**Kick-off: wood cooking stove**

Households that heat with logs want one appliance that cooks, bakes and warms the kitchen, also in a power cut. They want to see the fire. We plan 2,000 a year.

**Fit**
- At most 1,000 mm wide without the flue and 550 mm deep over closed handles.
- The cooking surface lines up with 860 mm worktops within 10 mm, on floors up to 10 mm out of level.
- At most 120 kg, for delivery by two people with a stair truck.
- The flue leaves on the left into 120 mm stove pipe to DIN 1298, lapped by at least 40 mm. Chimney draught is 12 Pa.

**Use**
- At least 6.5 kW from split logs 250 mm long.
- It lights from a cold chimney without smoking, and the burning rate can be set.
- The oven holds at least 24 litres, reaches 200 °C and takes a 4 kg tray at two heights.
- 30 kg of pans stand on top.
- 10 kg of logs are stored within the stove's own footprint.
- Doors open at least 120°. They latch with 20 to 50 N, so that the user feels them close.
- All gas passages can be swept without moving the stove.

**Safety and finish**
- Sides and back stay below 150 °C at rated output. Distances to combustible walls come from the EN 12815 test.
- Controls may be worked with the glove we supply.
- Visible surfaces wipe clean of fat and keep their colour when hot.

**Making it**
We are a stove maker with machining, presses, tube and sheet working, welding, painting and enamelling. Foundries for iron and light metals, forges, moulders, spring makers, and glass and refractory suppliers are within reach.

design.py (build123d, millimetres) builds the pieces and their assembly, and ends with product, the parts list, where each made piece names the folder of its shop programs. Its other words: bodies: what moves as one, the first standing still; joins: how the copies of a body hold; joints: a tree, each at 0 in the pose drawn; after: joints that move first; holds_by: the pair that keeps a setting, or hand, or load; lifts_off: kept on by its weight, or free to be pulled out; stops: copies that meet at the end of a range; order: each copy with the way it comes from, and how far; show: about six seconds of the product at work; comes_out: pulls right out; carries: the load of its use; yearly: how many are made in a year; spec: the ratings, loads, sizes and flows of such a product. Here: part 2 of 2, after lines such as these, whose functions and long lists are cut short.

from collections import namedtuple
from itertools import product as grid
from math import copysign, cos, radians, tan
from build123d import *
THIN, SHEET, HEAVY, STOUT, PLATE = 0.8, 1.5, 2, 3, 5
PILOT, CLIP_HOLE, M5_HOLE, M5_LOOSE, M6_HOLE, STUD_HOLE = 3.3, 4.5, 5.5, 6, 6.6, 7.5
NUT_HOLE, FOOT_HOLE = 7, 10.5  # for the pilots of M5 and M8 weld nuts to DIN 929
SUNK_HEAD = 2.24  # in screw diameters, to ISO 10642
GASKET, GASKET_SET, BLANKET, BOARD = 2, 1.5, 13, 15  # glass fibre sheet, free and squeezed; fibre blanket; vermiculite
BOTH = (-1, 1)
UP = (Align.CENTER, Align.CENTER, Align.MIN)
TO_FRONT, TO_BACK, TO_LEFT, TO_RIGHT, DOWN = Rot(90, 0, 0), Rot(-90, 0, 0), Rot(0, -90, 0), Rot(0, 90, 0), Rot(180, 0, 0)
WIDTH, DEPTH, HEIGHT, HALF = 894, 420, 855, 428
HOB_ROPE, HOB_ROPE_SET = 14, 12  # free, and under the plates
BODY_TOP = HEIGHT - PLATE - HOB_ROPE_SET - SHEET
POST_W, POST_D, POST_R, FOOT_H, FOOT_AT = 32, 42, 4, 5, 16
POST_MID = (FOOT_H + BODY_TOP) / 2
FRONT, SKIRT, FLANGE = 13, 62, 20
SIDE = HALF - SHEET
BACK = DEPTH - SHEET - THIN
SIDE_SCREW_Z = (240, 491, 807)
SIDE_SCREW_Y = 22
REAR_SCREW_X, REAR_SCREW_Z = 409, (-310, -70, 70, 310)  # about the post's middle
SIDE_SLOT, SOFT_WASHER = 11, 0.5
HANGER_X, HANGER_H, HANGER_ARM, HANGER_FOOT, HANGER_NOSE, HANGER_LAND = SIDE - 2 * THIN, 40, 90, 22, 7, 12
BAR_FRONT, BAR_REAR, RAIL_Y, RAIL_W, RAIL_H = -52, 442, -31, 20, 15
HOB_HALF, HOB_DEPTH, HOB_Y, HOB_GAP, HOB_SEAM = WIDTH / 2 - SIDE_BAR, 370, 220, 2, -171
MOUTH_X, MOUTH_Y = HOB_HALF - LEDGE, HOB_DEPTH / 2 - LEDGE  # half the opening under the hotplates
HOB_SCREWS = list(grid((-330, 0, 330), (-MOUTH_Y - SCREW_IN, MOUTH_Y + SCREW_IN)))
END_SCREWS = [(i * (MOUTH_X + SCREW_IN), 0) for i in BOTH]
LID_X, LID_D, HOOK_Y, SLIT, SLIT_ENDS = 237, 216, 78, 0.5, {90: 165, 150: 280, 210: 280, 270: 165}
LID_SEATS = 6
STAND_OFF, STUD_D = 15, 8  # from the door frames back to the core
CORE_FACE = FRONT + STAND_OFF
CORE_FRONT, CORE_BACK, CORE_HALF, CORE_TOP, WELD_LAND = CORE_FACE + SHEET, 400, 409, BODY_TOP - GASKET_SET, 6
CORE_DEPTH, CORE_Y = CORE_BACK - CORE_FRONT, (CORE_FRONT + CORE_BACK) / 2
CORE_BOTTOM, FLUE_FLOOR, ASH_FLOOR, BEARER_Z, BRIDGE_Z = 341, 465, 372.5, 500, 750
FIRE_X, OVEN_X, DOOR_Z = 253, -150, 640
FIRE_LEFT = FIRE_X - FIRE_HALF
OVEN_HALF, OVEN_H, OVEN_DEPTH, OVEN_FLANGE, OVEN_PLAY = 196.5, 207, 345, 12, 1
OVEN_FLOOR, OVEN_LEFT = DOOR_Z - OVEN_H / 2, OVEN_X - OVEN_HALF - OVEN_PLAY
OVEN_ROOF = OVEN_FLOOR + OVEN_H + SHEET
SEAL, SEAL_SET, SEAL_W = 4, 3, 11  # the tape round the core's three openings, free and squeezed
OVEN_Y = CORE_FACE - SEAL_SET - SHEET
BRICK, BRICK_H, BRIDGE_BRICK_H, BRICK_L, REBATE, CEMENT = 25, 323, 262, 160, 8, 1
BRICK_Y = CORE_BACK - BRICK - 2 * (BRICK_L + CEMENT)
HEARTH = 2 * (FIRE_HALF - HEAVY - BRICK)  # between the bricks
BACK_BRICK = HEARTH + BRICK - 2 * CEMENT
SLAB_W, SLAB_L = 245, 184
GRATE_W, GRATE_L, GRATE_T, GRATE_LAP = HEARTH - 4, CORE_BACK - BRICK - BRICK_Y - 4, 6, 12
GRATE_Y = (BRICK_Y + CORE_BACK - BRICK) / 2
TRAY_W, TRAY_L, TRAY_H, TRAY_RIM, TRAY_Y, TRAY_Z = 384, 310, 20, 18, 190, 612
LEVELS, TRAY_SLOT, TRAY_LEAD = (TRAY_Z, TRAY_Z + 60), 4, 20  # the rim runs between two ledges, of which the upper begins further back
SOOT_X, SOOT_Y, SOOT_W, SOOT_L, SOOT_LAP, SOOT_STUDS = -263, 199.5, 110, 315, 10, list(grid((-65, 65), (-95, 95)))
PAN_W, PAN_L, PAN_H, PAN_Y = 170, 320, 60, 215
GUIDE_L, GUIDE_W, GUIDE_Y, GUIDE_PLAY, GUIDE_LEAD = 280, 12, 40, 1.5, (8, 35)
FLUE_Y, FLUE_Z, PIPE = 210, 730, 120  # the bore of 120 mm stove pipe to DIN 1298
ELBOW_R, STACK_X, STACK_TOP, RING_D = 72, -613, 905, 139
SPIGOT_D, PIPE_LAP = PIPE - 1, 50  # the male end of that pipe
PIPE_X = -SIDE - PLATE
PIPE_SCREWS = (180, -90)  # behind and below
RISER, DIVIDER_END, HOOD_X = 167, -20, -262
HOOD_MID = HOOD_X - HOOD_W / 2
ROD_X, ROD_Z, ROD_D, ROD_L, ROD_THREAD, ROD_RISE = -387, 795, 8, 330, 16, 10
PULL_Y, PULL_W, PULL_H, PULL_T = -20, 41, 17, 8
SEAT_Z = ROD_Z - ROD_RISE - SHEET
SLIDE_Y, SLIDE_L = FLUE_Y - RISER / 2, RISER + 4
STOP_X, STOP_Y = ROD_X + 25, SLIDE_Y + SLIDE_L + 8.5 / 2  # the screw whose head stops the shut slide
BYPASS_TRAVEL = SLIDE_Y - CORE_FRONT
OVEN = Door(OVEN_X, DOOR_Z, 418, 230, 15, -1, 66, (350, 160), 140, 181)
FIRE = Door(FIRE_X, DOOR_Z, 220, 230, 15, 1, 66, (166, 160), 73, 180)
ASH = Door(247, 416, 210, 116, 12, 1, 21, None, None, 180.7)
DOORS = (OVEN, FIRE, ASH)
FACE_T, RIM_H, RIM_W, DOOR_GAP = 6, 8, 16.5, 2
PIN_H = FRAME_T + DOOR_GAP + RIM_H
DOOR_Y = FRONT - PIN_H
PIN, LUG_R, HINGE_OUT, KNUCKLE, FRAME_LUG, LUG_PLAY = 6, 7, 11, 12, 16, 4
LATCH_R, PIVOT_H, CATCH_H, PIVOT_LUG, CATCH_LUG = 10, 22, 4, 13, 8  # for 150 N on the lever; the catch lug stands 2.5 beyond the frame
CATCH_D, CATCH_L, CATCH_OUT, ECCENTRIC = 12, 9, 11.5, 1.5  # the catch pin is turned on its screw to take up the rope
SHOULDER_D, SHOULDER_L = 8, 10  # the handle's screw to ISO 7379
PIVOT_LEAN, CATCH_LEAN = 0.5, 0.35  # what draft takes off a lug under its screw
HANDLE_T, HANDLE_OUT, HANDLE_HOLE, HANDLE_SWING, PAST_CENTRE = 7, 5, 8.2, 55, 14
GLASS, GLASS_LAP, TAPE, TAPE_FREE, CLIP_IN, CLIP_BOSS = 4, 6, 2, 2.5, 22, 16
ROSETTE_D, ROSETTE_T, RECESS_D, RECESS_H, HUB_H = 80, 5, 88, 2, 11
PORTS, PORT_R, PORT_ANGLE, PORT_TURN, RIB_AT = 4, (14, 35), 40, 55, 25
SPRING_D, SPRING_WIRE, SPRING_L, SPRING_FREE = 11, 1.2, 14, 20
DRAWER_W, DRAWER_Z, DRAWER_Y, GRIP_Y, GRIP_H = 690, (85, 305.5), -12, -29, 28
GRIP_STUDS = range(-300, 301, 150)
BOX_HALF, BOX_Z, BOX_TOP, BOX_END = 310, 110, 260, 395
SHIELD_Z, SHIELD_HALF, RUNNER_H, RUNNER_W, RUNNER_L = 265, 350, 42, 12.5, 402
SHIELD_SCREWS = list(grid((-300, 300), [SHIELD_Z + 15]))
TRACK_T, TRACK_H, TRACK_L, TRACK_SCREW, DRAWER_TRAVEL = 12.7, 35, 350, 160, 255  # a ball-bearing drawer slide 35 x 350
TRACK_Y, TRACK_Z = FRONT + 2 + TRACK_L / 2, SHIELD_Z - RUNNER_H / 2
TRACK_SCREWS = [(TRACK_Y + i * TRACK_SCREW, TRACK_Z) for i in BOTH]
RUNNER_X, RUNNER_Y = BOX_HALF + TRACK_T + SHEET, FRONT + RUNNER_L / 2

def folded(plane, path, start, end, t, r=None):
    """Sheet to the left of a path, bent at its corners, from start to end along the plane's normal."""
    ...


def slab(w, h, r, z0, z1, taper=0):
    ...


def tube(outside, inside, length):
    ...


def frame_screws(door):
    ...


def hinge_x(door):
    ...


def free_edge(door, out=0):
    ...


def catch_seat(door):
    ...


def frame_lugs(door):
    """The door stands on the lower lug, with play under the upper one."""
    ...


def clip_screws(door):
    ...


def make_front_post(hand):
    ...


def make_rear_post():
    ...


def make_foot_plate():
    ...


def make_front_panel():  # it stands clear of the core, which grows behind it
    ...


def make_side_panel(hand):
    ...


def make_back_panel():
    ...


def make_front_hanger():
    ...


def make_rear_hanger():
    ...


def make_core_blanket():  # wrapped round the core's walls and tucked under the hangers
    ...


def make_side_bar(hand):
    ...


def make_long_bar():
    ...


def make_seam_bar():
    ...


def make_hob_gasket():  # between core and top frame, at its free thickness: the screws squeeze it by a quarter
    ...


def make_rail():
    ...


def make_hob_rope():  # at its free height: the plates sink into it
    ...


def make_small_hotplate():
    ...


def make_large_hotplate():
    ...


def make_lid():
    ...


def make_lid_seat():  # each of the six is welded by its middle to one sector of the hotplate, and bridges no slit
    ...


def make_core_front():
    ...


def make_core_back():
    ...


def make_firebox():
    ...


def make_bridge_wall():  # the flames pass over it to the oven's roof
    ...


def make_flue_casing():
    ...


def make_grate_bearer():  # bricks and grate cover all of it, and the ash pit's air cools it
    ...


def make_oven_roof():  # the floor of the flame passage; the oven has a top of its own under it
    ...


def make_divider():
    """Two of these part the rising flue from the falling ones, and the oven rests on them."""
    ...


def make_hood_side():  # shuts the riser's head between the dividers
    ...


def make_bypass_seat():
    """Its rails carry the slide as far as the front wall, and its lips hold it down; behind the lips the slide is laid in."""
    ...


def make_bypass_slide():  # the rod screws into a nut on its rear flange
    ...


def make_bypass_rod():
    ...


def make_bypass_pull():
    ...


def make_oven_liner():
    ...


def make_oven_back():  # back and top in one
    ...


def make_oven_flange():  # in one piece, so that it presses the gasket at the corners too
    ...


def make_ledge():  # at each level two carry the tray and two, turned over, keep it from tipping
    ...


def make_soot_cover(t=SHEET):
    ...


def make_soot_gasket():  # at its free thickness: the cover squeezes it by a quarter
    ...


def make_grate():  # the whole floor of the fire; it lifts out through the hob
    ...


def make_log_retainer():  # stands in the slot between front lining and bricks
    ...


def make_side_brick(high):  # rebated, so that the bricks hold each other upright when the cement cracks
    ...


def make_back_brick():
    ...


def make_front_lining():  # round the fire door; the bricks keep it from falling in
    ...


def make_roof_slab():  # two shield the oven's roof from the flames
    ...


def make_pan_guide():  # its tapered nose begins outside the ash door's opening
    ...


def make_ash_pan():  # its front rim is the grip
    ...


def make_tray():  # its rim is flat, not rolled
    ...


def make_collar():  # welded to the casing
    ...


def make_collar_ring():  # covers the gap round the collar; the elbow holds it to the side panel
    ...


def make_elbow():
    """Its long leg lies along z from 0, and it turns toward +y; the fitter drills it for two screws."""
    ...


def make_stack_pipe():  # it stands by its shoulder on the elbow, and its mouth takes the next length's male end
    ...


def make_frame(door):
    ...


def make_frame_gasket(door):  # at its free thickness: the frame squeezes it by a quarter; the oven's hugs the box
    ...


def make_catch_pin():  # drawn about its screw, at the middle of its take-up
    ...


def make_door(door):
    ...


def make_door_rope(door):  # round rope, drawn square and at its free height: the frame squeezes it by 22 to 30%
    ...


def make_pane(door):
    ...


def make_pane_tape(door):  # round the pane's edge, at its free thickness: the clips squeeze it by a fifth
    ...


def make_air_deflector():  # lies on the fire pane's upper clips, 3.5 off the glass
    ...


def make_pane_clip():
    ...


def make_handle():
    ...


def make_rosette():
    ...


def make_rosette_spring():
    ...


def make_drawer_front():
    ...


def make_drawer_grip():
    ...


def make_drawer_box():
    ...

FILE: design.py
def make_heat_shield():
    deep = BACK - FRONT - 2 * THIN
    with BuildPart() as shield:
        add(folded(Plane.YZ, [(0, 25), (0, 0), (deep, 0), (deep, 25)], -SHIELD_HALF, SHIELD_HALF, THIN))
        with Locations(Plane.XZ), Locations([(x, z - SHIELD_Z) for x, z in SHIELD_SCREWS]):
            Hole(M5_LOOSE / 2)
    return shield.part


def make_shield_blanket():
    return slab(2 * SHIELD_HALF, BACK - FRONT - 24, 0, 0, BLANKET)

def make_runner():  # carries a drawer slide
    half = RUNNER_H / 2
    with BuildPart() as runner:
        add(folded(Plane.XZ, [(-RUNNER_W, -half), (0, -half), (0, half), (-RUNNER_W, half)], -RUNNER_L / 2, RUNNER_L / 2, SHEET))
        with Locations(Plane.YZ), Locations([(y - RUNNER_Y, 0) for y, _ in TRACK_SCREWS]):
            Hole(CLIP_HOLE / 2)
    return runner.part


# Standard parts

def make_drawer_slide(fixed):  # x from the drawer's side; balls, stops and release lever are inside
    groove, inner, side = 8, 24, (Align.MIN, Align.CENTER, Align.CENTER)
    with BuildPart() as member:
        if fixed:
            with Locations((SHEET, 0)):
                Box(TRACK_T - SHEET, TRACK_L, TRACK_H, align=side)
            Box(groove, TRACK_L, inner + 0.2, align=side, mode=Mode.SUBTRACT)
        else:
            Box(groove - 0.1, TRACK_L, inner, align=side)
        with Locations(Plane.YZ), GridLocations(2 * TRACK_SCREW, 0, 2, 1):
            Hole(4 / 2)  # M4
    return member.part


def make_screw(d, length, head, head_h, point=0.5, recess=True):
    with BuildPart() as screw:
        with BuildSketch(Plane.XZ) as section:
            Polygon((0, -length), (max(d / 2 - point, 0.4), -length), (d / 2, point - length), (d / 2, 0), (head / 2, 0), (head / 2, head_h), (0, head_h), align=None)
            fillet(section.vertices().group_by(Axis.Y)[-1].sort_by(Axis.X)[-1], min(0.6 * head_h, head / 4))
        revolve(axis=Axis.Z)
        if recess:
            with Locations((0, 0, head_h)), PolarLocations(0, 2, angular_range=180):
                Box(d, d / 5, head_h, mode=Mode.SUBTRACT)
    return screw.part


def make_sunk_screw(d, length):
    r, head = d / 2, d * SUNK_HEAD / 2
    with BuildPart() as screw:
        with BuildSketch(Plane.XZ):
            Polygon((0, -length), (r - 0.5, -length), (r, 0.5 - length), (r, r - head), (head, 0), (0, 0), align=None)
        revolve(axis=Axis.Z)
        with BuildSketch():
            RegularPolygon(r - 1, 6, major_radius=False)
        extrude(amount=-2, mode=Mode.SUBTRACT)
    return screw.part


def make_cap_screw(length):
    with BuildPart() as screw:
        Cylinder(8.5 / 2, 5, align=UP)
        add(DOWN * make_pin(5, length))
        with BuildSketch(Plane.XY.offset(5)):
            RegularPolygon(2, 6, major_radius=False)
        extrude(amount=-2.5, mode=Mode.SUBTRACT)
    return screw.part


def make_nut(d, flats, height):
    with BuildPart() as nut:
        with BuildSketch():
            RegularPolygon(flats / 2, 6, major_radius=False)
        extrude(amount=height)
        Hole(d / 2)
    return nut.part


def make_weld_nut(d, flats, height, pilot):
    with BuildPart() as nut:
        add(make_nut(d, flats, height))
        add(DOWN * tube(pilot - 0.1, d, 0.7))
    return nut.part


def make_flange_nut():
    with BuildPart() as nut:
        add(make_nut(5, 8, 5))
        add(tube(11.8, 5, 1))
    return nut.part


def make_wing_nut():
    with BuildPart() as nut:
        with BuildSketch(Plane.XZ):
            Polygon((-4, 2), (4, 2), (12.5, 11.5), (8.5, 13), (3, 6.5), (-3, 6.5), (-8.5, 13), (-12.5, 11.5), align=None)
        extrude(amount=1, both=True)
        Cone(5, 4, 6.5, align=UP)
        Hole(5 / 2)
    return nut.part


def make_pin(d, length):  # grooves and threads are left off
    with BuildPart() as pin:
        Cylinder(d / 2, length, align=UP)
        chamfer(pin.edges().filter_by(GeomType.CIRCLE).sort_by(Axis.Z)[-1], 0.6)
    return pin.part


def make_stud(length):
    with BuildPart() as stud:
        add(make_pin(5, length))
        Cylinder(6.5 / 2, 0.7, align=UP)
    return stud.part


def make_frame_stud():
    with BuildPart() as stud:
        Cylinder(STUD_D / 2, STAND_OFF, align=UP)
        Cylinder(STUD_D / 2 + 0.5, 0.8, align=UP)
        with Locations((0, 0, STAND_OFF)):
            Hole(5 / 2, 12)
    return stud.part


def make_shoulder_screw():
    with BuildPart() as screw:
        Cylinder(SHOULDER_D / 2, SHOULDER_L, align=UP)
        add(DOWN * make_pin(6, 11))
        add(Pos(0, 0, SHOULDER_L) * make_pin(13, 5.5))
        with BuildSketch(Plane.XY.offset(SHOULDER_L + 5.5)):
            RegularPolygon(2, 6, major_radius=False)
        extrude(amount=-3.3, mode=Mode.SUBTRACT)
    return screw.part


def make_foot():
    with BuildPart() as foot:
        add(make_nut(8, 22, FOOT_H))
        Cylinder(8 / 2, 30, align=UP)
    return foot.part


# Where things go

def on_door(door, x=0, y=0, z=0):
    return Pos(door.x, DOOR_Y, door.z) * TO_FRONT * Pos(x, y, z)


def outward(hand):
    return TO_RIGHT if hand > 0 else TO_LEFT


def turned(hand):
    """A piece that is drawn for the right side is turned over for the left."""
    return Rot(0, 90 - 90 * hand, 0)


if __name__ == "__main__":
    foot_plate, foot, rear_post, long_bar = make_foot_plate(), make_foot(), make_rear_post(), make_long_bar()
    front_hanger, rear_hanger, lid_seat, guide, roof_slab = make_front_hanger(), make_rear_hanger(), make_lid_seat(), make_pan_guide(), make_roof_slab()
    ledge, divider, runner, brick, bridge_brick = make_ledge(), make_divider(), make_runner(), make_side_brick(BRICK_H), make_side_brick(BRIDGE_BRICK_H)
    handle, clip, frame_screw, frame_stud = make_handle(), make_pane_clip(), make_sunk_screw(5, 20), make_frame_stud()
    tapping, clip_screw, slide_screw, pan_screw, m5_screw = make_screw(4.2, 9.5, 8, 3.5, 3.4), make_screw(4, 8, 8, 3.1), make_screw(4, 6, 8, 3.1), make_screw(5, 12, 9.5, 3.7), make_cap_screw(8)
    hinge_pin, catch_pin, catch_screw, handle_screw = make_pin(PIN, 30), make_catch_pin(), make_sunk_screw(6, 16), make_shoulder_screw()
    m5_nut, m6_nut, m8_nut, wing_nut, stud, grip_stud = make_nut(5, 8, 4.7), make_nut(6, 10, 3), make_nut(ROD_D, 13, 4), make_wing_nut(), make_stud(10), make_stud(8)
    weld_nut, foot_nut, flange_nut = make_weld_nut(5, 10, 4, NUT_HOLE), make_weld_nut(8, 14, 6.5, FOOT_HOLE), make_flange_nut()
    soft_washer, handle_washer, outer_slide, inner_slide = tube(10, 5.3, SOFT_WASHER), tube(16, 8.4, 1.6), make_drawer_slide(True), make_drawer_slide(False)
    feet = [Pos(i * (HALF - FOOT_AT), y) for y, i in grid((FOOT_AT, DEPTH - FOOT_AT), BOTH)]
    clips = [(on_door(d, x, y, -RIM_H) * Rot(0, 180, 180 * (y > 0)), SHEET * (2 if d is FIRE and y > 0 else 1)) for d in (OVEN, FIRE) for x, y in clip_screws(d)]
    flue, stop = Plane((0, FLUE_Y, FLUE_Z), x_dir=(0, -1, 0), z_dir=(-1, 0, 0)).location, Pos(STOP_X, STOP_Y, SEAT_Z)
    soot, rosette, oven = Pos(SOOT_X, SOOT_Y, OVEN_FLOOR + THIN), on_door(ASH, z=FACE_T - RECESS_H), Pos(OVEN_X, OVEN_Y, OVEN_FLOOR)
    pull, rod_end, hob = Pos(ROD_X, PULL_Y, ROD_Z), Pos(ROD_X, SLIDE_Y + SLIDE_L, ROD_Z), Pos(0, HOB_Y, BODY_TOP)
    hob_screws = [(hob * Pos(x, y, SHEET), SHEET + GASKET_SET + (HEAVY if x > MOUTH_X else SHEET)) for x, y in HOB_SCREWS + END_SCREWS]
    post_screws = [(Pos(i * HALF, SIDE_SCREW_Y, z) * outward(i), z) for i, z in grid(BOTH, SIDE_SCREW_Z)]
    post_screws += [(Pos(i * REAR_SCREW_X, DEPTH, POST_MID + z) * TO_BACK, POST_MID + z) for i, z in grid(BOTH, REAR_SCREW_Z)]
    shield_bolts = [Pos(x, y, z) * way for y, way in ((FRONT, TO_FRONT), (BACK, TO_BACK)) for x, z in SHIELD_SCREWS]
    grip_studs = [Pos(x, 0, DRAWER_Z[1]) * DOWN for x in GRIP_STUDS]
    tracks = [Pos(i * BOX_HALF, TRACK_Y, TRACK_Z) * turned(i) for i in BOTH]
    bricks = [Pos(FIRE_X, BRICK_Y + (BRICK_L + CEMENT) * k, BEARER_Z) for k in (0, 1)]

    assembly = Compound(children=[
        Pos(0, CORE_FRONT - SHEET / 2) * make_core_front(),  # Core front-1
        Pos(0, CORE_BACK + SHEET / 2) * make_core_back(),  # Core back-1
        Pos(0, HOB_Y) * make_firebox(),  # Firebox-1
        Pos(FIRE_LEFT, CORE_Y, (BRIDGE_Z + ASH_FLOOR - 3 * HEAVY) / 2) * TO_RIGHT * make_bridge_wall(),  # Bridge wall-1
        Pos(FIRE_X, CORE_FRONT, BEARER_Z) * make_grate_bearer(),  # Grate bearer-1
        *[Pos(ASH.x + i * (PAN_W / 2 + GUIDE_PLAY), GUIDE_Y, ASH_FLOOR + PLATE / 2) * turned(i) * guide for i in BOTH],  # Pan guide
        Pos(0, HOB_Y) * make_flue_casing(),  # Flue casing-1
        Pos((FIRE_LEFT + OVEN_LEFT) / 2, CORE_Y, OVEN_ROOF) * make_oven_roof(),  # Oven roof-1
        *[Pos(0, FLUE_Y + i * (RISER + SHEET) / 2) * TO_FRONT * divider for i in BOTH],  # Divider
        Pos(HOOD_X - 2 * SHEET, FLUE_Y, (OVEN_ROOF + SEAT_Z) / 2) * TO_LEFT * make_hood_side(),  # Hood side-1
        Pos(HOOD_MID, 0, SEAT_Z) * make_bypass_seat(),  # Bypass seat-1
        Pos(-CORE_HALF, 0) * flue * make_collar(),  # Flue collar-1
        *[Pos(i * HANGER_X, SIDE_SCREW_Y, z) * turned(i) * front_hanger for i, z in grid(BOTH, SIDE_SCREW_Z[1:])],  # Front hanger
        *[Pos(i * REAR_SCREW_X, BACK - THIN, POST_MID + z) * turned(i) * rear_hanger for i, z in grid(BOTH, REAR_SCREW_Z[2:])],  # Rear hanger
        *[Pos(d.x + x, CORE_FACE, d.z + y) * TO_FRONT * frame_stud for d in DOORS for x, y in frame_screws(d)],  # Frame stud
        *[at * Pos(0, 0, -grip) * DOWN * weld_nut for at, grip in hob_screws],  # Weld nut
        *[at * Pos(0, 0, -SHEET - 2 * THIN - HEAVY * (z > FLUE_FLOOR)) * DOWN * weld_nut for at, z in post_screws],  # Weld nut
        stop * Pos(0, 0, -SHEET) * DOWN * weld_nut,  # Weld nut
        stop * m5_screw,  # Stop screw-1
        make_core_blanket(),  # Core blanket-1
        on_door(OVEN, z=DOOR_Y - CORE_FACE) * make_frame_gasket(OVEN),  # Oven gasket-1
        on_door(FIRE, z=DOOR_Y - CORE_FACE) * make_frame_gasket(FIRE),  # Fire gasket-1
        on_door(ASH, z=DOOR_Y - CORE_FACE) * make_frame_gasket(ASH),  # Ash gasket-1
        oven * make_oven_liner(),  # Oven liner-1
        oven * make_oven_back(),  # Oven back-1
        oven * Pos(0, 0, OVEN_H / 2) * TO_FRONT * make_oven_flange(),  # Oven flange-1
        *[Pos(OVEN_X + i * (OVEN_HALF - THIN), TRAY_Y, z) * Rot(0, 0, 90 + 90 * i) * ledge for z, i in grid(LEVELS, BOTH)],  # Ledge
        *[Pos(OVEN_X + i * (OVEN_HALF - THIN), TRAY_Y + TRAY_LEAD, z + TRAY_SLOT) * DOWN * Rot(0, 0, 90 + 90 * i) * ledge for z, i in grid(LEVELS, BOTH)],  # Ledge
        *[soot * Pos(x, y) * stud for x, y in SOOT_STUDS],  # Stud
        soot * make_soot_gasket(),  # Soot gasket-1
        soot * Pos(0, 0, GASKET_SET) * make_soot_cover(),  # Soot cover-1
        *[soot * Pos(x, y, GASKET_SET + SHEET) * Rot(0, 0, 90) * wing_nut for x, y in SOOT_STUDS],  # Wing nut
        Pos(HOOD_MID, SLIDE_Y, SEAT_Z) * make_bypass_slide(),  # Bypass slide-1
        rod_end * Pos(0, -SHEET) * TO_FRONT * foot_nut,  # Rod nut-1
        pull * Pos(0, -PULL_T) * TO_BACK * make_bypass_rod(),  # Bypass rod-1
        pull * TO_FRONT * make_bypass_pull(),  # Bypass pull-1
        *[at * TO_BACK * m8_nut for at in (pull, rod_end)],  # Pull nut
        Pos(0, FRONT) * make_front_panel(),  # Front panel-1
        Pos(-SIDE, 0) * make_side_panel(-1),  # Left panel-1
        Pos(SIDE, 0) * make_side_panel(1),  # Right panel-1
        Pos(0, BACK) * make_back_panel(),  # Back panel-1
        Pos(-HALF, 0) * make_front_post(-1),  # Left post-1
        Pos(HALF, 0) * make_front_post(1),  # Right post-1
        *[Pos(i * HALF, DEPTH, POST_MID) * (Rot(0, 0, 180) if i > 0 else DOWN) * rear_post for i in BOTH],  # Rear post
        *[at * Pos(0, 0, FOOT_H) * foot_plate for at in feet],  # Foot plate
        *[at * Pos(0, 0, FOOT_H + PLATE) * foot_nut for at in feet],  # Foot nut
        *[at * foot for at in feet],  # Foot
        *[at * soft_washer for at, _ in post_screws],  # Soft washer
        *[at * Pos(0, 0, SOFT_WASHER) * pan_screw for at, _ in post_screws],  # Post screw
        *[at * pan_screw for at, _ in hob_screws],  # Hob screw
        hob * Pos(0, 0, -GASKET_SET) * make_hob_gasket(),  # Hob gasket-1
        hob * Pos(-HOB_HALF, 0) * make_side_bar(-1),  # Left bar-1
        hob * Pos(HOB_HALF, 0) * make_side_bar(1),  # Right bar-1
        *[hob * Rot(0, 0, turn) * Pos(0, -HOB_DEPTH / 2) * long_bar for turn in (0, 180)],  # Long bar
        hob * Pos(HOB_SEAM, 0, SHEET) * make_seam_bar(),  # Seam bar-1
        Pos(0, RAIL_Y, HEIGHT - SHEET - RAIL_H / 2) * make_rail(),  # Rail-1
        hob * Pos(0, 0, SHEET) * make_hob_rope(),  # Hob rope-1
        Pos(HOB_SEAM, HOB_Y, HEIGHT - PLATE) * make_small_hotplate(),  # Small hotplate-1
        Pos(LID_X, HOB_Y, HEIGHT - PLATE) * make_large_hotplate(),  # Large hotplate-1
        *[Pos(LID_X, HOB_Y, HEIGHT - 2 * PLATE) * at * lid_seat for at in PolarLocations(0, LID_SEATS)],  # Lid seat
        Pos(LID_X, HOB_Y, HEIGHT - PLATE) * make_lid(),  # Hob lid-1
        *[at * Pos((HEARTH + BRICK) / 2, 0, BRICK_H / 2) * turned(-1) * brick for at in bricks],  # Side brick
        *[at * Pos(-(HEARTH + BRICK) / 2, 0, BRIDGE_BRICK_H / 2) * bridge_brick for at in bricks],  # Bridge brick
        Pos(FIRE_X, CORE_BACK - BRICK / 2, BEARER_Z) * make_back_brick(),  # Back brick-1
        Pos(FIRE_X, CORE_FRONT + BOARD, BEARER_Z) * TO_FRONT * make_front_lining(),  # Front lining-1
        *[Pos(FIRE_LEFT - CEMENT - SLAB_W / 2, CORE_Y + i * SLAB_L / 2, OVEN_ROOF + SHEET) * roof_slab for i in BOTH],  # Roof slab
        Pos(FIRE_X, GRATE_Y, BEARER_Z) * make_grate(),  # Grate-1
        Pos(FIRE_X, BRICK_Y, BEARER_Z) * TO_FRONT * make_log_retainer(),  # Log retainer-1
        Pos(ASH.x, PAN_Y, ASH_FLOOR) * make_ash_pan(),  # Ash pan-1
        Pos(OVEN_X, TRAY_Y, TRAY_Z) * make_tray(),  # Baking tray-1
        on_door(OVEN, z=-PIN_H) * make_frame(OVEN),  # Oven frame-1
        on_door(FIRE, z=-PIN_H) * make_frame(FIRE),  # Fire frame-1
        on_door(ASH, z=-PIN_H) * make_frame(ASH),  # Ash frame-1
        *[on_door(d, x, y, -RIM_H - DOOR_GAP) * frame_screw for d in DOORS for x, y in frame_screws(d)],  # Frame screw
        *[on_door(d, hinge_x(d), y + i * FRAME_LUG / 2) * Rot(90 * i, 0, 0) * hinge_pin for d in DOORS for i, y in zip(BOTH, frame_lugs(d))],  # Hinge pin
        *[on_door(d, free_edge(d, CATCH_OUT + CATCH_LEAN), ECCENTRIC, CATCH_H) * outward(d.hand) * catch_pin for d in DOORS],  # Catch pin
        *[on_door(d, catch_seat(d), ECCENTRIC, CATCH_H) * outward(-d.hand) * catch_screw for d in DOORS],  # Catch screw
        on_door(OVEN) * make_door(OVEN),  # Oven door-1
        on_door(FIRE) * make_door(FIRE),  # Fire door-1
        on_door(ASH) * make_door(ASH),  # Ash door-1
        on_door(OVEN) * make_door_rope(OVEN),  # Oven rope-1
        on_door(FIRE) * make_door_rope(FIRE),  # Fire rope-1
        on_door(ASH) * make_door_rope(ASH),  # Ash rope-1
        on_door(OVEN) * make_pane(OVEN),  # Oven pane-1
        on_door(FIRE) * make_pane(FIRE),  # Fire pane-1
        on_door(OVEN) * make_pane_tape(OVEN),  # Oven pane tape-1
        on_door(FIRE) * make_pane_tape(FIRE),  # Fire pane tape-1
        *[at * clip for at, _ in clips],  # Pane clip
        on_door(FIRE, 0, FIRE.h / 2 - CLIP_IN, -RIM_H - SHEET) * DOWN * make_air_deflector(),  # Air deflector-1
        *[at * Pos(0, 0, grip) * clip_screw for at, grip in clips],  # Clip screw
        *[on_door(d, free_edge(d, HANDLE_OUT), 0, PIVOT_H) * TO_BACK * handle for d in DOORS],  # Handle
        *[on_door(d, free_edge(d, HANDLE_OUT - HANDLE_T / 2 - 0.2), 0, PIVOT_H) * outward(d.hand) * handle_washer for d in DOORS],  # Handle washer
        *[on_door(d, free_edge(d, -PIVOT_LEAN), 0, PIVOT_H) * outward(-d.hand) * handle_screw for d in DOORS],  # Handle screw
        rosette * make_rosette(),  # Rosette-1
        rosette * Pos(0, 0, HUB_H) * make_screw(6, 40, 12, 4.6),  # Rosette screw-1
        on_door(ASH) * DOWN * make_rosette_spring(),  # Rosette spring-1
        on_door(ASH, z=-SPRING_L) * DOWN * tube(12, 6.4, 1.6),  # Washer-1
        *[on_door(ASH, z=-SPRING_L - 1.6 - 3 * k) * DOWN * m6_nut for k in (0, 1)],  # Lock nut
        Pos(0, FRONT + THIN, SHIELD_Z) * make_heat_shield(),  # Heat shield-1
        Pos(0, (FRONT + BACK) / 2, SHIELD_Z + THIN) * make_shield_blanket(),  # Shield blanket-1
        *[Pos(i * RUNNER_X, RUNNER_Y, TRACK_Z) * turned(i) * runner for i in BOTH],  # Runner
        *[at * outer_slide for at in tracks],  # Outer slide
        *[at * inner_slide for at in tracks],  # Inner slide
        *[Pos(i * x, y, z) * outward(i * way) * slide_screw for x, way in ((BOX_HALF - THIN, -1), (RUNNER_X, 1)) for i, (y, z) in grid(BOTH, TRACK_SCREWS)],  # Slide screw
        Pos(0, DRAWER_Y) * make_drawer_front(),  # Drawer front-1
        Pos(0, 0, BOX_Z) * make_drawer_box(),  # Drawer box-1
        Pos(0, 0, DRAWER_Z[1]) * make_drawer_grip(),  # Drawer grip-1
        *[at * grip_stud for at in grip_studs],  # Grip stud
        *[at * Pos(0, 0, THIN) * flange_nut for at in grip_studs],  # Flange nut
        *[at * m5_screw for at in shield_bolts],  # Screw
        *[at * Pos(0, 0, -2 * THIN) * DOWN * m5_nut for at in shield_bolts],  # Nut
        Pos(-SIDE, 0) * flue * make_collar_ring(),  # Collar ring-1
        Pos(PIPE_X, 0) * flue * make_elbow(),  # Flue elbow-1
        *[Pos(PIPE_X, 0) * flue * Rot(0, 0, turn) * Pos(PIPE / 2 + THIN, 0, PIPE_LAP / 2) * TO_RIGHT * tapping for turn in PIPE_SCREWS],  # Tapping screw
        Pos(STACK_X, FLUE_Y, FLUE_Z + ELBOW_R + PIPE_LAP) * make_stack_pipe(),  # Stack pipe-1
    ])

CREAM, BLACK, IRON, DARK = "#f3d9a8 paint", "#1b1b1d paint", "#3c3c3f paint", "#4a4a4c paint"
DC01, S235, GALVANISED, CAST = "steel DC01", "mild steel S235", "galvanised steel DX51D", "cast iron"


def made(material, finish, *names, **more):
    return {name: {"folder": name.lower().replace(" ", "_"), "material": material, "finish": finish, **more} for name in names}


def thread(male, d, pitch, start, end):
    return [{"male": male, "d": d, "pitch": pitch, "from": [0, 0, start], "to": [0, 0, end]}]


def each(name, *numbers):
    return [f"{name}-{n}" for n in numbers]


def put(copies, way=None, travel=60, **more):
    return {"put": [copies] if isinstance(copies, str) else copies, **({"from": way, "travel": travel} if way else {}), **more}


def group(name, steps, way=None, travel=60, **more):
    return [{"group": name, "steps": steps}, put("@" + name, way, travel, **more)]


def welds(piece, *others):
    return [[piece, other, "weld"] for other in others]


LEFT, RIGHT, AHEAD, BEHIND, ABOVE, BELOW = [-1, 0, 0], [1, 0, 0], [0, -1, 0], [0, 1, 0], [0, 0, 1], [0, 0, -1]
OUTLET = [STACK_X, FLUE_Y, STACK_TOP - 10]
POSTS = ["Left post-1", "Right post-1", "Rear post-1", "Rear post-2"]
NAMED = [(1, "Oven", OVEN), (2, "Fire", FIRE), (3, "Ash", ASH)]
GLAZING = {name: [f"{name} pane-1", f"{name} pane tape-1", *each("Pane clip", *numbers), *each("Clip screw", *numbers)] for name, numbers in (("Oven", range(1, 5)), ("Fire", range(5, 9)))}
ROPE_STUFF = {"material": "glass fibre rope", "finish": "#55534f fabric"}
BLANKET_STUFF = {"material": "mineral fibre felt", "finish": "#e8e6df fabric"}
FIRECLAY, VERMICULITE = ({"material": f"{kind} ceramic", "finish": "#d9a566 paint"} for kind in ("fireclay", "vermiculite"))
BARE, STAINLESS = {"material": "steel", "finish": "steel"}, {"material": "stainless steel 304", "finish": "stainless steel"}
GRIP_STUD, GRIP_NUT = (each(name, *range(1, len(GRIP_STUDS) + 1)) for name in ("Grip stud", "Flange nut"))
FRAME_STUDS, SOOT_STUD, SEATS = each("Frame stud", *range(1, 13)), each("Stud", 1, 2, 3, 4), each("Lid seat", *range(1, LID_SEATS + 1))
WELD_NUTS = {  # the pieces that carry them, and the side from which each goes on
    "Core front-1": {1: BELOW, 3: BELOW, 5: BELOW}, "Core back-1": {2: BELOW, 4: BELOW, 6: BELOW}, "Flue casing-1": {7: BELOW}, "Firebox-1": {8: BELOW},
    "Front panel-1": {9: RIGHT, 12: LEFT}, "Front hanger-1": {10: RIGHT}, "Front hanger-2": {11: RIGHT}, "Front hanger-3": {13: LEFT}, "Front hanger-4": {14: LEFT},
    "Back panel-1": dict.fromkeys((15, 16, 19, 20), AHEAD), **{f"Rear hanger-{k}": {n: AHEAD} for k, n in enumerate((17, 18, 21, 22), 1)}, "Bypass seat-1": {23: BELOW}}


def with_nuts(copy):
    return [put(copy), *[put(f"Weld nut-{n}", way, 20) for n, way in WELD_NUTS[copy].items()]]


def hangers(*numbers):
    return [f"{end} hanger-{n}" for end, n in grid(("Front", "Rear"), numbers)]

def door_set(n, name, door):
    """On the bench the door is built up, pinned between its frame's lugs; then the frame goes on the stove."""
    if door.window:
        pane, tape, *fixings = GLAZING[name]
        fit = [*group(f"{name} glass", [put(pane), put(tape, in_place="wound")], BEHIND), put(fixings[:4], BEHIND), *[put("Air deflector-1", BEHIND)] * (door is FIRE), put(fixings[4:], BEHIND)]
    else:
        fit = [put("Rosette-1", AHEAD), put("Rosette screw-1", AHEAD), *[put(copy, BEHIND) for copy in ("Rosette spring-1", "Washer-1", "Lock nut-1", "Lock nut-2")]]
    return group(f"{name} set", [
        put(f"{name} frame-1"), put(f"Catch pin-{n}", AHEAD), put(f"Catch screw-{n}", [-door.hand, 0, 0]),
        *group(f"{name} leaf", [put(f"{name} door-1"), put(f"{name} rope-1", BEHIND), *fit], AHEAD), put(f"Hinge pin-{2 * n - 1}", BELOW), put(f"Hinge pin-{2 * n}", ABOVE)], AHEAD)


def pivot(door):
    return [door.x + free_edge(door, HANDLE_OUT), DOOR_Y - PIVOT_H, door.z]


def handle_on(n, door):
    return [put(f"Handle-{n}", AHEAD, turn={"at": pivot(door), "axis": LEFT, "angle": HANDLE_SWING - 3}), put(f"Handle washer-{n}", AHEAD),
            put(f"Handle screw-{n}", path=[[-25 * door.hand, 0, 0], [0, -60, 0]])]


product = {
    "name": "Wood-burning kitchen range",
    "yearly": 2000,
    "pieces": {
        **made(DC01, CREAM, "Front panel", "Left panel", "Right panel", "Left post", "Right post", "Rear post", "Drawer front", "Drawer box"),
        **made(DC01, BLACK, "Left bar", "Right bar", "Long bar", "Seam bar", "Drawer grip", "Ash pan", "Bypass slide"),
        **made(DC01, DARK, "Core front", "Core back", "Firebox", "Bridge wall", "Flue casing", "Flue collar", "Oven roof", "Divider", "Hood side", "Bypass seat"),
        **made(DC01, DARK, "Oven liner", "Oven back", "Oven flange", "Ledge", "Soot cover"),
        **made(DC01, "#9a9a98 paint", "Baking tray"),
        **made(GALVANISED, "zinc steel", "Back panel", "Heat shield", "Runner"),
        **made(S235, CREAM, "Foot plate"),
        **made(S235, BLACK, "Rail", "Collar ring"),
        **made(S235, BLACK, "Bypass pull", threads=thread(False, ROD_D, 1.25, 0, PULL_T)),
        **made("structural steel S355", BLACK, "Bypass rod", threads=thread(True, ROD_D, 1.25, 0, ROD_THREAD) + thread(True, ROD_D, 1.25, ROD_L - ROD_THREAD, ROD_L)),  # bright drawn
        **made("steel C45", "blackened steel", "Catch pin"),
        **made(S235, DARK, "Small hotplate", "Large hotplate", "Hob lid", "Lid seat", "Log retainer", "Grate bearer", "Pan guide", "Front hanger", "Rear hanger"),
        **made(CAST, IRON, "Oven frame", "Fire frame", "Ash frame", "Oven door", "Fire door", "Ash door", "Rosette", "Grate"),
        **made("ductile iron", IRON, "Handle"),
        **made("stainless steel 304", "stainless steel", "Rosette spring", "Pane clip", "Air deflector"),
        **{f"{name} rope": {"bought": f"stove rope 8, for a door {door.w} x {door.h}", **ROPE_STUFF} for _, name, door in NAMED},
        **{f"{name} gasket": {"bought": f"stove tape {SEAL} x {SEAL_W}, for the {name.lower()} frame", **ROPE_STUFF} for _, name, _ in NAMED},
        **{f"{name} pane tape": {"bought": f"stove glass channel tape {TAPE_FREE} x 20, for the {name.lower()} pane", **ROPE_STUFF} for name in GLAZING},
        **{f"{name} pane": {"bought": f"glass ceramic 4 x {door.window[0] + 2 * GLASS_LAP} x {door.window[1] + 2 * GLASS_LAP}", "material": "glass", "finish": "clear"} for _, name, door in NAMED[:2]},
        "Hob rope": {"bought": f"stove rope {HOB_ROPE} x {HOB_ROPE}", **ROPE_STUFF, "grams": 360},  # two lengths, a ring and a cross strand
        "Hob gasket": {"bought": f"stove tape {GASKET} x 25", **ROPE_STUFF},
        "Soot gasket": {"bought": f"glass fibre gasket sheet {GASKET}", **ROPE_STUFF},
        "Core blanket": {"bought": f"silicate fibre blanket {BLANKET}, 96 kg/m3, 1100 C, cut from the roll", **BLANKET_STUFF, "grams": 1100},
        "Shield blanket": {"bought": f"silicate fibre blanket {BLANKET}, 96 kg/m3, 1100 C, 700 x 380", **BLANKET_STUFF, "grams": 330},
        "Side brick": {"bought": f"rebated fireclay slab {BRICK} x {BRICK_L + REBATE} x {BRICK_H}", **FIRECLAY, "grams": 2550},
        "Bridge brick": {"bought": f"rebated fireclay slab {BRICK} x {BRICK_L + REBATE} x {BRIDGE_BRICK_H}", **FIRECLAY, "grams": 2070},
        "Back brick": {"bought": f"fireclay slab {BRICK} x {BACK_BRICK} x {BRICK_H}", **FIRECLAY, "grams": 4500},
        "Front lining": {"bought": f"vermiculite board {BOARD}, cut round the door", **VERMICULITE, "grams": 630},
        "Roof slab": {"bought": f"vermiculite board {BOARD} x {SLAB_W} x {SLAB_L}", **VERMICULITE, "grams": 470},
        "Flue elbow": {"bought": "enamelled stove pipe elbow 120, 90 degrees, to DIN 1298", "material": "steel", "finish": CREAM},
        "Stack pipe": {"bought": "enamelled stove pipe 120 to DIN 1298, cut to length", "material": "steel", "finish": CREAM},
        **{name: {"bought": f"ball-bearing drawer slide {TRACK_H} x {TRACK_L}, travel {DRAWER_TRAVEL}, 35 kg a pair, with end stops and release lever", "material": "steel", "finish": "zinc steel", "grams": 160,
                  "threads": [{"male": False, "d": 4, "pitch": 0.7, "from": [start, i * TRACK_SCREW, 0], "to": [end, i * TRACK_SCREW, 0]} for i in BOTH]}
           for name, start, end in (("Outer slide", TRACK_T, 8), ("Inner slide", 0, 7.9))},
        "Foot": {"bought": "levelling foot M8 x 25", "material": "steel", "finish": "blackened steel", "threads": thread(True, 8, 1.25, FOOT_H, 30)},
        **{name: {"bought": f"weld stud M5 x {length} to ISO 13918", **BARE, "threads": thread(True, 5, 0.8, 0.7, length)} for name, length in (("Stud", 10), ("Grip stud", 8))},
        "Frame stud": {"bought": f"tapped weld stud M5, {STUD_D} x {STAND_OFF}", **BARE, "threads": thread(False, 5, 0.8, STAND_OFF - 12, STAND_OFF)},
        "Weld nut": {"bought": "hexagon weld nut M5 to DIN 929", **BARE, "threads": thread(False, 5, 0.8, -0.7, 4)},
        **{name: {"bought": f"hexagon weld nut M8 to DIN 929, for the {name.split()[0].lower()}", **BARE, "threads": thread(False, 8, 1.25, -0.7, 6.5)} for name in ("Foot nut", "Rod nut")},
        "Flange nut": {"bought": "hexagon flange nut M5 to ISO 4161", "material": "steel", "finish": "zinc steel", "threads": thread(False, 5, 0.8, 0, 5)},
        "Handle screw": {"bought": f"shoulder screw {SHOULDER_D} x {SHOULDER_L}, M6, to ISO 7379", "material": "steel", "finish": "blackened steel", "threads": thread(True, 6, 1, -11, 0)},
        "Hinge pin": {"bought": "half-length grooved pin 6 x 30 to ISO 8745", "material": "steel", "finish": "blackened steel"},
        "Soft washer": {"bought": f"aramid fibre washer 5.3 x 10 x {SOFT_WASHER}, 250 C", "material": "aramid fibre", "finish": "black paint"},
        "Hob screw": {"bought": "ISO7045 M5x12", **STAINLESS},
        "Stop screw": {"bought": "ISO4762 M5x8", **STAINLESS},
        **{name: {"bought": size, "finish": "blackened steel"} for name, size in {
            "Frame screw": "ISO10642 M5x20", "Post screw": "ISO7045 M5x12", "Tapping screw": "TAPPING 4.2x9.5", "Pull nut": "ISO4035 M8", "Lock nut": "ISO4035 M6", "Rosette screw": "ISO7045 M6x40",
            "Catch screw": "ISO10642 M6x16", "Handle washer": "ISO7089 M8"}.items()},
        **{name: {"bought": size} for name, size in {
            "Screw": "ISO4762 M5x8", "Clip screw": "ISO7045 M4x8", "Slide screw": "ISO7045 M4x6", "Nut": "ISO4032 M5", "Wing nut": "DIN315 M5", "Washer": "ISO7089 M6"}.items()},
    },
    "bodies": {
        "stove": ["Core front-1"],
        **{f"{name} door": [f"{name} door-1", f"{name} rope-1", f"Handle screw-{n}", f"Handle washer-{n}", *GLAZING.get(name, []), *["Air deflector-1"] * (door is FIRE)] for n, name, door in NAMED},
        **{f"{name} handle": [f"Handle-{n}"] for n, name, _ in NAMED},
        "rosette": ["Rosette-1", "Rosette screw-1", "Rosette spring-1", "Washer-1", "Lock nut-1", "Lock nut-2"],
        "bypass": ["Bypass slide-1", "Bypass rod-1", "Bypass pull-1", "Rod nut-1", *each("Pull nut", 1, 2)],
        "drawer": ["Drawer front-1", "Drawer box-1", "Drawer grip-1", *GRIP_STUD, *GRIP_NUT, *each("Inner slide", 1, 2), *each("Slide screw", 1, 2, 3, 4)],
        "ash pan": ["Ash pan-1"],
        "tray": ["Baking tray-1"],
    },
    "joins": [
        # MIG seams make the core gas-tight and hold the hangers' feet, TIG seams close the oven; ledges, runners and the drawer's front are spot welded; nuts and studs are welded on before the coat
        # The corners of drawer box and ash pan are welded shut too
        *welds("Core front-1", "Firebox-1", "Flue casing-1", "Oven roof-1", "Grate bearer-1", *FRAME_STUDS),
        *welds("Core back-1", "Firebox-1", "Flue casing-1", "Oven roof-1", "Grate bearer-1"),
        *welds("Firebox-1", "Grate bearer-1", *each("Pan guide", 1, 2), *hangers(3, 4)),
        *welds("Bridge wall-1", "Firebox-1", "Grate bearer-1", "Core front-1", "Core back-1", "Flue casing-1", "Oven roof-1"),
        *welds("Flue casing-1", "Divider-1", "Divider-2", "Bypass seat-1", "Flue collar-1", *hangers(1, 2)),
        *[join for piece in ("Oven roof-1", "Hood side-1", "Bypass seat-1") for join in welds(piece, "Divider-1", "Divider-2")],
        *welds("Hood side-1", "Oven roof-1", "Bypass seat-1"),
        *welds("Oven liner-1", "Oven back-1", *each("Ledge", *range(1, 9)), *SOOT_STUD),
        *welds("Oven flange-1", "Oven liner-1", "Oven back-1"),
        *welds("Bypass slide-1", "Rod nut-1"),
        *welds("Heat shield-1", "Runner-1", "Runner-2"),
        *welds("Drawer box-1", "Drawer front-1"),
        *welds("Large hotplate-1", *SEATS),
        *[join for bar in ("Left bar-1", "Right bar-1") for join in welds(bar, "Long bar-1", "Long bar-2", "Rail-1")],
        *welds("Seam bar-1", "Long bar-1", "Long bar-2"),
        *[join for n, post in enumerate(POSTS, 1) for join in welds(f"Foot plate-{n}", post, f"Foot nut-{n}")],
        *[join for piece, nuts in WELD_NUTS.items() for join in welds(piece, *each("Weld nut", *nuts))],
        *welds("Drawer grip-1", *GRIP_STUD),
        # Grooved pins: their ridges stand 0.1 proud and bite into the iron
        *[[pin, f"{name} frame-1", "press"] for n, name, _ in NAMED for pin in each("Hinge pin", 2 * n - 1, 2 * n)],
        # "Glue" is fire cement for 1000 C
        *[[f"{name} {seal}-1", on, "glue"] for _, name, _ in NAMED for seal, on in (("rope", f"{name} door-1"), ("gasket", "Core front-1"))],
        *[[f"{lining}-{n}", wall, "glue"] for lining, wall in (("Side brick", "Firebox-1"), ("Bridge brick", "Bridge wall-1"), ("Roof slab", "Oven roof-1")) for n in (1, 2)],
        ["Back brick-1", "Core back-1", "glue"], ["Front lining-1", "Core front-1", "glue"], ["Core blanket-1", "Core front-1", "glue"],
        ["Hob rope-1", "Long bar-1", "glue"], ["Stack pipe-1", "Flue elbow-1", "glue"],
        ["Small hotplate-1", "Hob rope-1", "rests"], ["Large hotplate-1", "Hob rope-1", "rests"], *[["Hob lid-1", seat, "rests"] for seat in SEATS],
        ["Grate-1", "Grate bearer-1", "rests"], ["Log retainer-1", "Grate bearer-1", "rests"], ["Shield blanket-1", "Heat shield-1", "rests"],
    ],
    "joints": [  # each foot also screws out 12 to level the stove
        # An open door swings by hand; shut, it is held by its handle's hook
        *[{"name": f"{name} door", "type": "hinge", "on": "stove", "moves": f"{name} door", "at": [d.x + hinge_x(d), DOOR_Y, d.z], "axis": [0, 0, d.hand], "range": [0, d.swing],
           "after": {f"{name} handle": HANDLE_SWING}, "holds_by": "hand"} for _, name, d in NAMED],
        # A lifted handle falls back; lowered, the rope holds it past centre on the catch pin
        *[{"name": f"{name} handle", "type": "hinge", "on": f"{name} door", "moves": f"{name} handle", "at": pivot(d), "axis": LEFT, "range": [0, HANDLE_SWING], "holds_by": "hand"} for n, name, d in NAMED],
        {"name": "rosette", "type": "hinge", "on": "Ash door", "moves": "rosette", "at": [ASH.x, DOOR_Y, ASH.z], "axis": AHEAD, "holds_by": ["Rosette-1", "Ash door-1"]},
        {"name": "bypass", "type": "slide", "on": "stove", "moves": "bypass", "at": [ROD_X, FRONT, ROD_Z], "axis": AHEAD, "range": [0, BYPASS_TRAVEL]},
        # The drawer comes right out when the slides' release levers are pressed
        {"name": "drawer", "type": "slide", "on": "stove", "moves": "drawer", "at": [0, FRONT, TRACK_Z], "axis": AHEAD, "range": [0, DRAWER_TRAVEL]},
        {"name": "ash pan", "type": "slide", "on": "stove", "moves": "ash pan", "at": [ASH.x, PAN_Y, ASH_FLOOR], "axis": AHEAD, "range": [0, 390], "comes_out": True, "lifts_off": True,
         "after": {"Ash handle": HANDLE_SWING, "Ash door": 120}},
        {"name": "tray", "type": "slide", "on": "stove", "moves": "tray", "at": [OVEN_X, TRAY_Y, TRAY_Z], "axis": AHEAD, "range": [0, 360], "comes_out": True,
         "after": {"Oven handle": HANDLE_SWING, "Oven door": 120}},
    ],
    "stops": [
        *[{"joint": f"{name} door", "at": d.swing, "between": [f"{name} door-1", POSTS[d.hand > 0]]} for _, name, d in NAMED],
        *[{"joint": f"{name} handle", "at": at, "between": [f"Handle-{n}", stop]} for n, name, _ in NAMED for at, stop in ((0, f"Catch pin-{n}"), (HANDLE_SWING, f"{name} door-1"))],
        {"joint": "bypass", "at": 0, "between": ["Bypass slide-1", "Stop screw-1"]},
        {"joint": "bypass", "at": BYPASS_TRAVEL, "between": ["Bypass slide-1", "Core front-1"]},
        {"joint": "drawer", "at": 0, "between": ["Drawer front-1", "Front panel-1"]},
    ],
    "order": [  # enamel or paint goes on a welded group before anything is screwed to it; the shell is built round the core on a trestle
        *group("core", [  # the flues are welded while they lie open on all sides
            *with_nuts("Core front-1"), put(FRAME_STUDS, AHEAD),
            *group("firebox", [*with_nuts("Firebox-1"), put(each("Pan guide", 1, 2), ABOVE, 500), put("Grate bearer-1", LEFT, 350), put("Bridge wall-1", LEFT)], BEHIND),
            *group("flues", [*with_nuts("Flue casing-1"), put("Flue collar-1", LEFT), put("Divider-1", AHEAD, 120), put("Divider-2", BEHIND, 120),
                             put("Oven roof-1", RIGHT, 500), put("Hood side-1", ABOVE), *group("seat", with_nuts("Bypass seat-1"), path=[[0, 0, 10], [40, 0, 0], [0, 0, 100]])], BEHIND),
            *group("back", with_nuts("Core back-1"), BEHIND),
            *[step for numbers, way in (((1, 2), LEFT), ((3, 4), RIGHT)) for copy in hangers(*numbers) for step in group(copy, with_nuts(copy), way)]]),
        put([f"{name} gasket-1" for _, name, _ in NAMED], AHEAD), put("Core blanket-1", in_place="wound"),
        *group("oven", [put("Oven liner-1"), put(SOOT_STUD, ABOVE, 220), *[put(each("Ledge", n, n + 1), ABOVE, 200) for n in (1, 5, 3, 7)], put("Oven back-1", ABOVE), put("Oven flange-1", AHEAD),
                        *[put(copies, path=[[0, 0, 20], [0, -400, 0]]) for copies in ("Soot gasket-1", "Soot cover-1", each("Wing nut", 1, 2, 3, 4))]], AHEAD, 400),
        *group("front", with_nuts("Front panel-1"), AHEAD),
        *group("slide", [put("Bypass slide-1"), put("Rod nut-1", AHEAD)], path=[[0, 72, 0], [0, 0, 15], [40, 0, 0], [0, 0, 100]]),
        put("Stop screw-1", ABOVE), put("Bypass rod-1", AHEAD, 340), put("Pull nut-2", path=[[0, 20, 0], [40, 0, 0], [0, 0, 100]]), put("Pull nut-1", AHEAD), put("Bypass pull-1", AHEAD),
        put("Baking tray-1", AHEAD, 400), put("Ash pan-1", AHEAD, 420),
        *[step for named in NAMED for step in door_set(*named)], put(each("Frame screw", *range(1, 13)), AHEAD), *[step for n, _, door in NAMED for step in handle_on(n, door)],
        *group("shield", [put("Heat shield-1"), put(each("Runner", 1, 2), BELOW)], BEHIND, 450),
        put(each("Screw", 1, 2), AHEAD), put(each("Nut", 1, 2), path=[[0, 40, 0], [0, 0, 30], [0, 450, 0]]),
        *group("back panel", with_nuts("Back panel-1"), BEHIND), put(each("Screw", 3, 4), BEHIND), put(each("Nut", 3, 4), path=[[0, -15, 0], [0, 0, 30], [-800, 0, 0]]),
        put("Shield blanket-1", LEFT, 800),
        *group("drawer", [put("Drawer box-1"), put("Drawer front-1", AHEAD), *group("grip", [put("Drawer grip-1"), put(GRIP_STUD, BELOW)], ABOVE), put(GRIP_NUT, BELOW, 20),
                          put(["Inner slide-1", "Outer slide-1"], LEFT), put(["Inner slide-2", "Outer slide-2"], RIGHT),
                          put(each("Slide screw", 1, 2), path=[[40, 0, 0], [0, 0, 100]]), put(each("Slide screw", 3, 4), path=[[-40, 0, 0], [0, 0, 100]])], AHEAD, 450),
        put(each("Slide screw", 5, 6), path=[[-30, 0, 0], [0, 20, 0], [0, 0, -250]]), put(each("Slide screw", 7, 8), path=[[30, 0, 0], [0, 20, 0], [0, 0, -250]]),
        put("Left panel-1", LEFT, 100), put("Right panel-1", RIGHT),
        *[step for n, post in enumerate(POSTS, 1) for step in group(f"leg {n}", [
            put(f"Foot plate-{n}"), put(f"Foot nut-{n}", ABOVE), put(post, ABOVE), put(f"Foot-{n}", BELOW)], AHEAD if n < 3 else BEHIND)],
        *[put(each(name, *numbers), way) for numbers, way in (((1, 2, 3), LEFT), ((4, 5, 6), RIGHT), (range(7, 15), BEHIND)) for name in ("Soft washer", "Post screw")],
        put("Front lining-1", turn={"at": [FIRE_LEFT + HEAVY + CEMENT, CORE_FRONT + BOARD, 0], "axis": ABOVE, "angle": 30}, path=[[0, 45, 0], [0, 0, 400]]),
        put("Back brick-1", path=[[0, -50, 0], [-13, 0, 0], [0, 0, 400]]),
        put("Side brick-2", path=[[0, -50, 0], [-30, 0, 0], [0, 0, 400]]), put("Bridge brick-2", path=[[0, -50, 0], [0, 0, 400]]),
        *[put(f"{name}-1", path=[[0, 0.5 - REBATE, 0], [-30 * i, 0, 0], [0, 60, 0], [0, 0, 400]]) for name, i in zip(("Bridge brick", "Side brick"), BOTH)],
        put("Grate-1", turn={"at": [FIRE_X, GRATE_Y + GRATE_L / 2, BEARER_Z + GRATE_T], "axis": LEFT, "angle": 25}, path=[[0, -5, 0], [0, 0, 400]]),
        put("Log retainer-1", path=[[0, 0, 265], [-30, 0, 0], [0, 60, 0], [0, 0, 150]]),
        *[put(f"Roof slab-{n}", path=[[0, 0, 20], [0, -50 * i, 0], [0, 0, 150]]) for n, i in enumerate(BOTH, 1)],
        put("Hob gasket-1", ABOVE),
        *group("top frame", [put("Long bar-1"), put("Seam bar-1", BEHIND), put("Long bar-2", BEHIND), put("Left bar-1", LEFT), put("Right bar-1", RIGHT), put("Rail-1", AHEAD)], ABOVE),
        put(each("Hob screw", *range(1, 9)), ABOVE), put("Hob rope-1", ABOVE), put("Small hotplate-1", ABOVE),
        *group("hotplate", [put("Large hotplate-1"), put(SEATS, BELOW)], ABOVE), put("Hob lid-1", ABOVE),
        # The fitter puts the flue on at the site, and carries the pipe above the elbow on a wall bracket
        put("Collar ring-1", LEFT, 100), put("Flue elbow-1", LEFT, 100), put("Tapping screw-1", BEHIND), put("Tapping screw-2", BELOW), put("Stack pipe-1", ABOVE),
    ],
    "show": [
        {"move": {"bypass": BYPASS_TRAVEL, "drawer": 240}, "seconds": 1},
        {"move": {"Fire handle": HANDLE_SWING, "Oven handle": HANDLE_SWING, "drawer": 0}, "seconds": 0.7},
        {"move": {"Fire door": 110, "Oven door": 120}, "seconds": 1.2},
        {"move": {"tray": 220}, "seconds": 0.6},
        {"move": {"tray": 0}, "seconds": 0.6},
        {"move": {"Fire door": 0, "Oven door": 0}, "seconds": 1.2},
        {"move": {"Fire handle": 0, "Oven handle": 0, "bypass": 0, "rosette": 30}, "seconds": 0.8},
    ],
    "carries": [{"on": ["Large hotplate-1", "Small hotplate-1"], "newtons": 300}, {"on": ["Drawer box-1"], "newtons": 100}, {"on": ["Baking tray-1"], "newtons": 40}],
    "spec": {"grams": 96500, "hot": {"Grate-1": 600, "Large hotplate-1": 400, "Oven liner-1": 250},
             "flows": [{"of": "air", "bar": 0.00012, "in": [ASH.x + 14, DOOR_Y - 7, ASH.z + 20], "out": OUTLET, "open": {"rosette": 0}, "shut": {"rosette": 180 / PORTS}},
                       {"of": "air", "bar": 0.00012, "in": [FIRE_X, DOOR_Y, DOOR_Z + FIRE.window[1] / 2 + 3], "out": OUTLET}]},  # the air wash, which no valve shuts
}
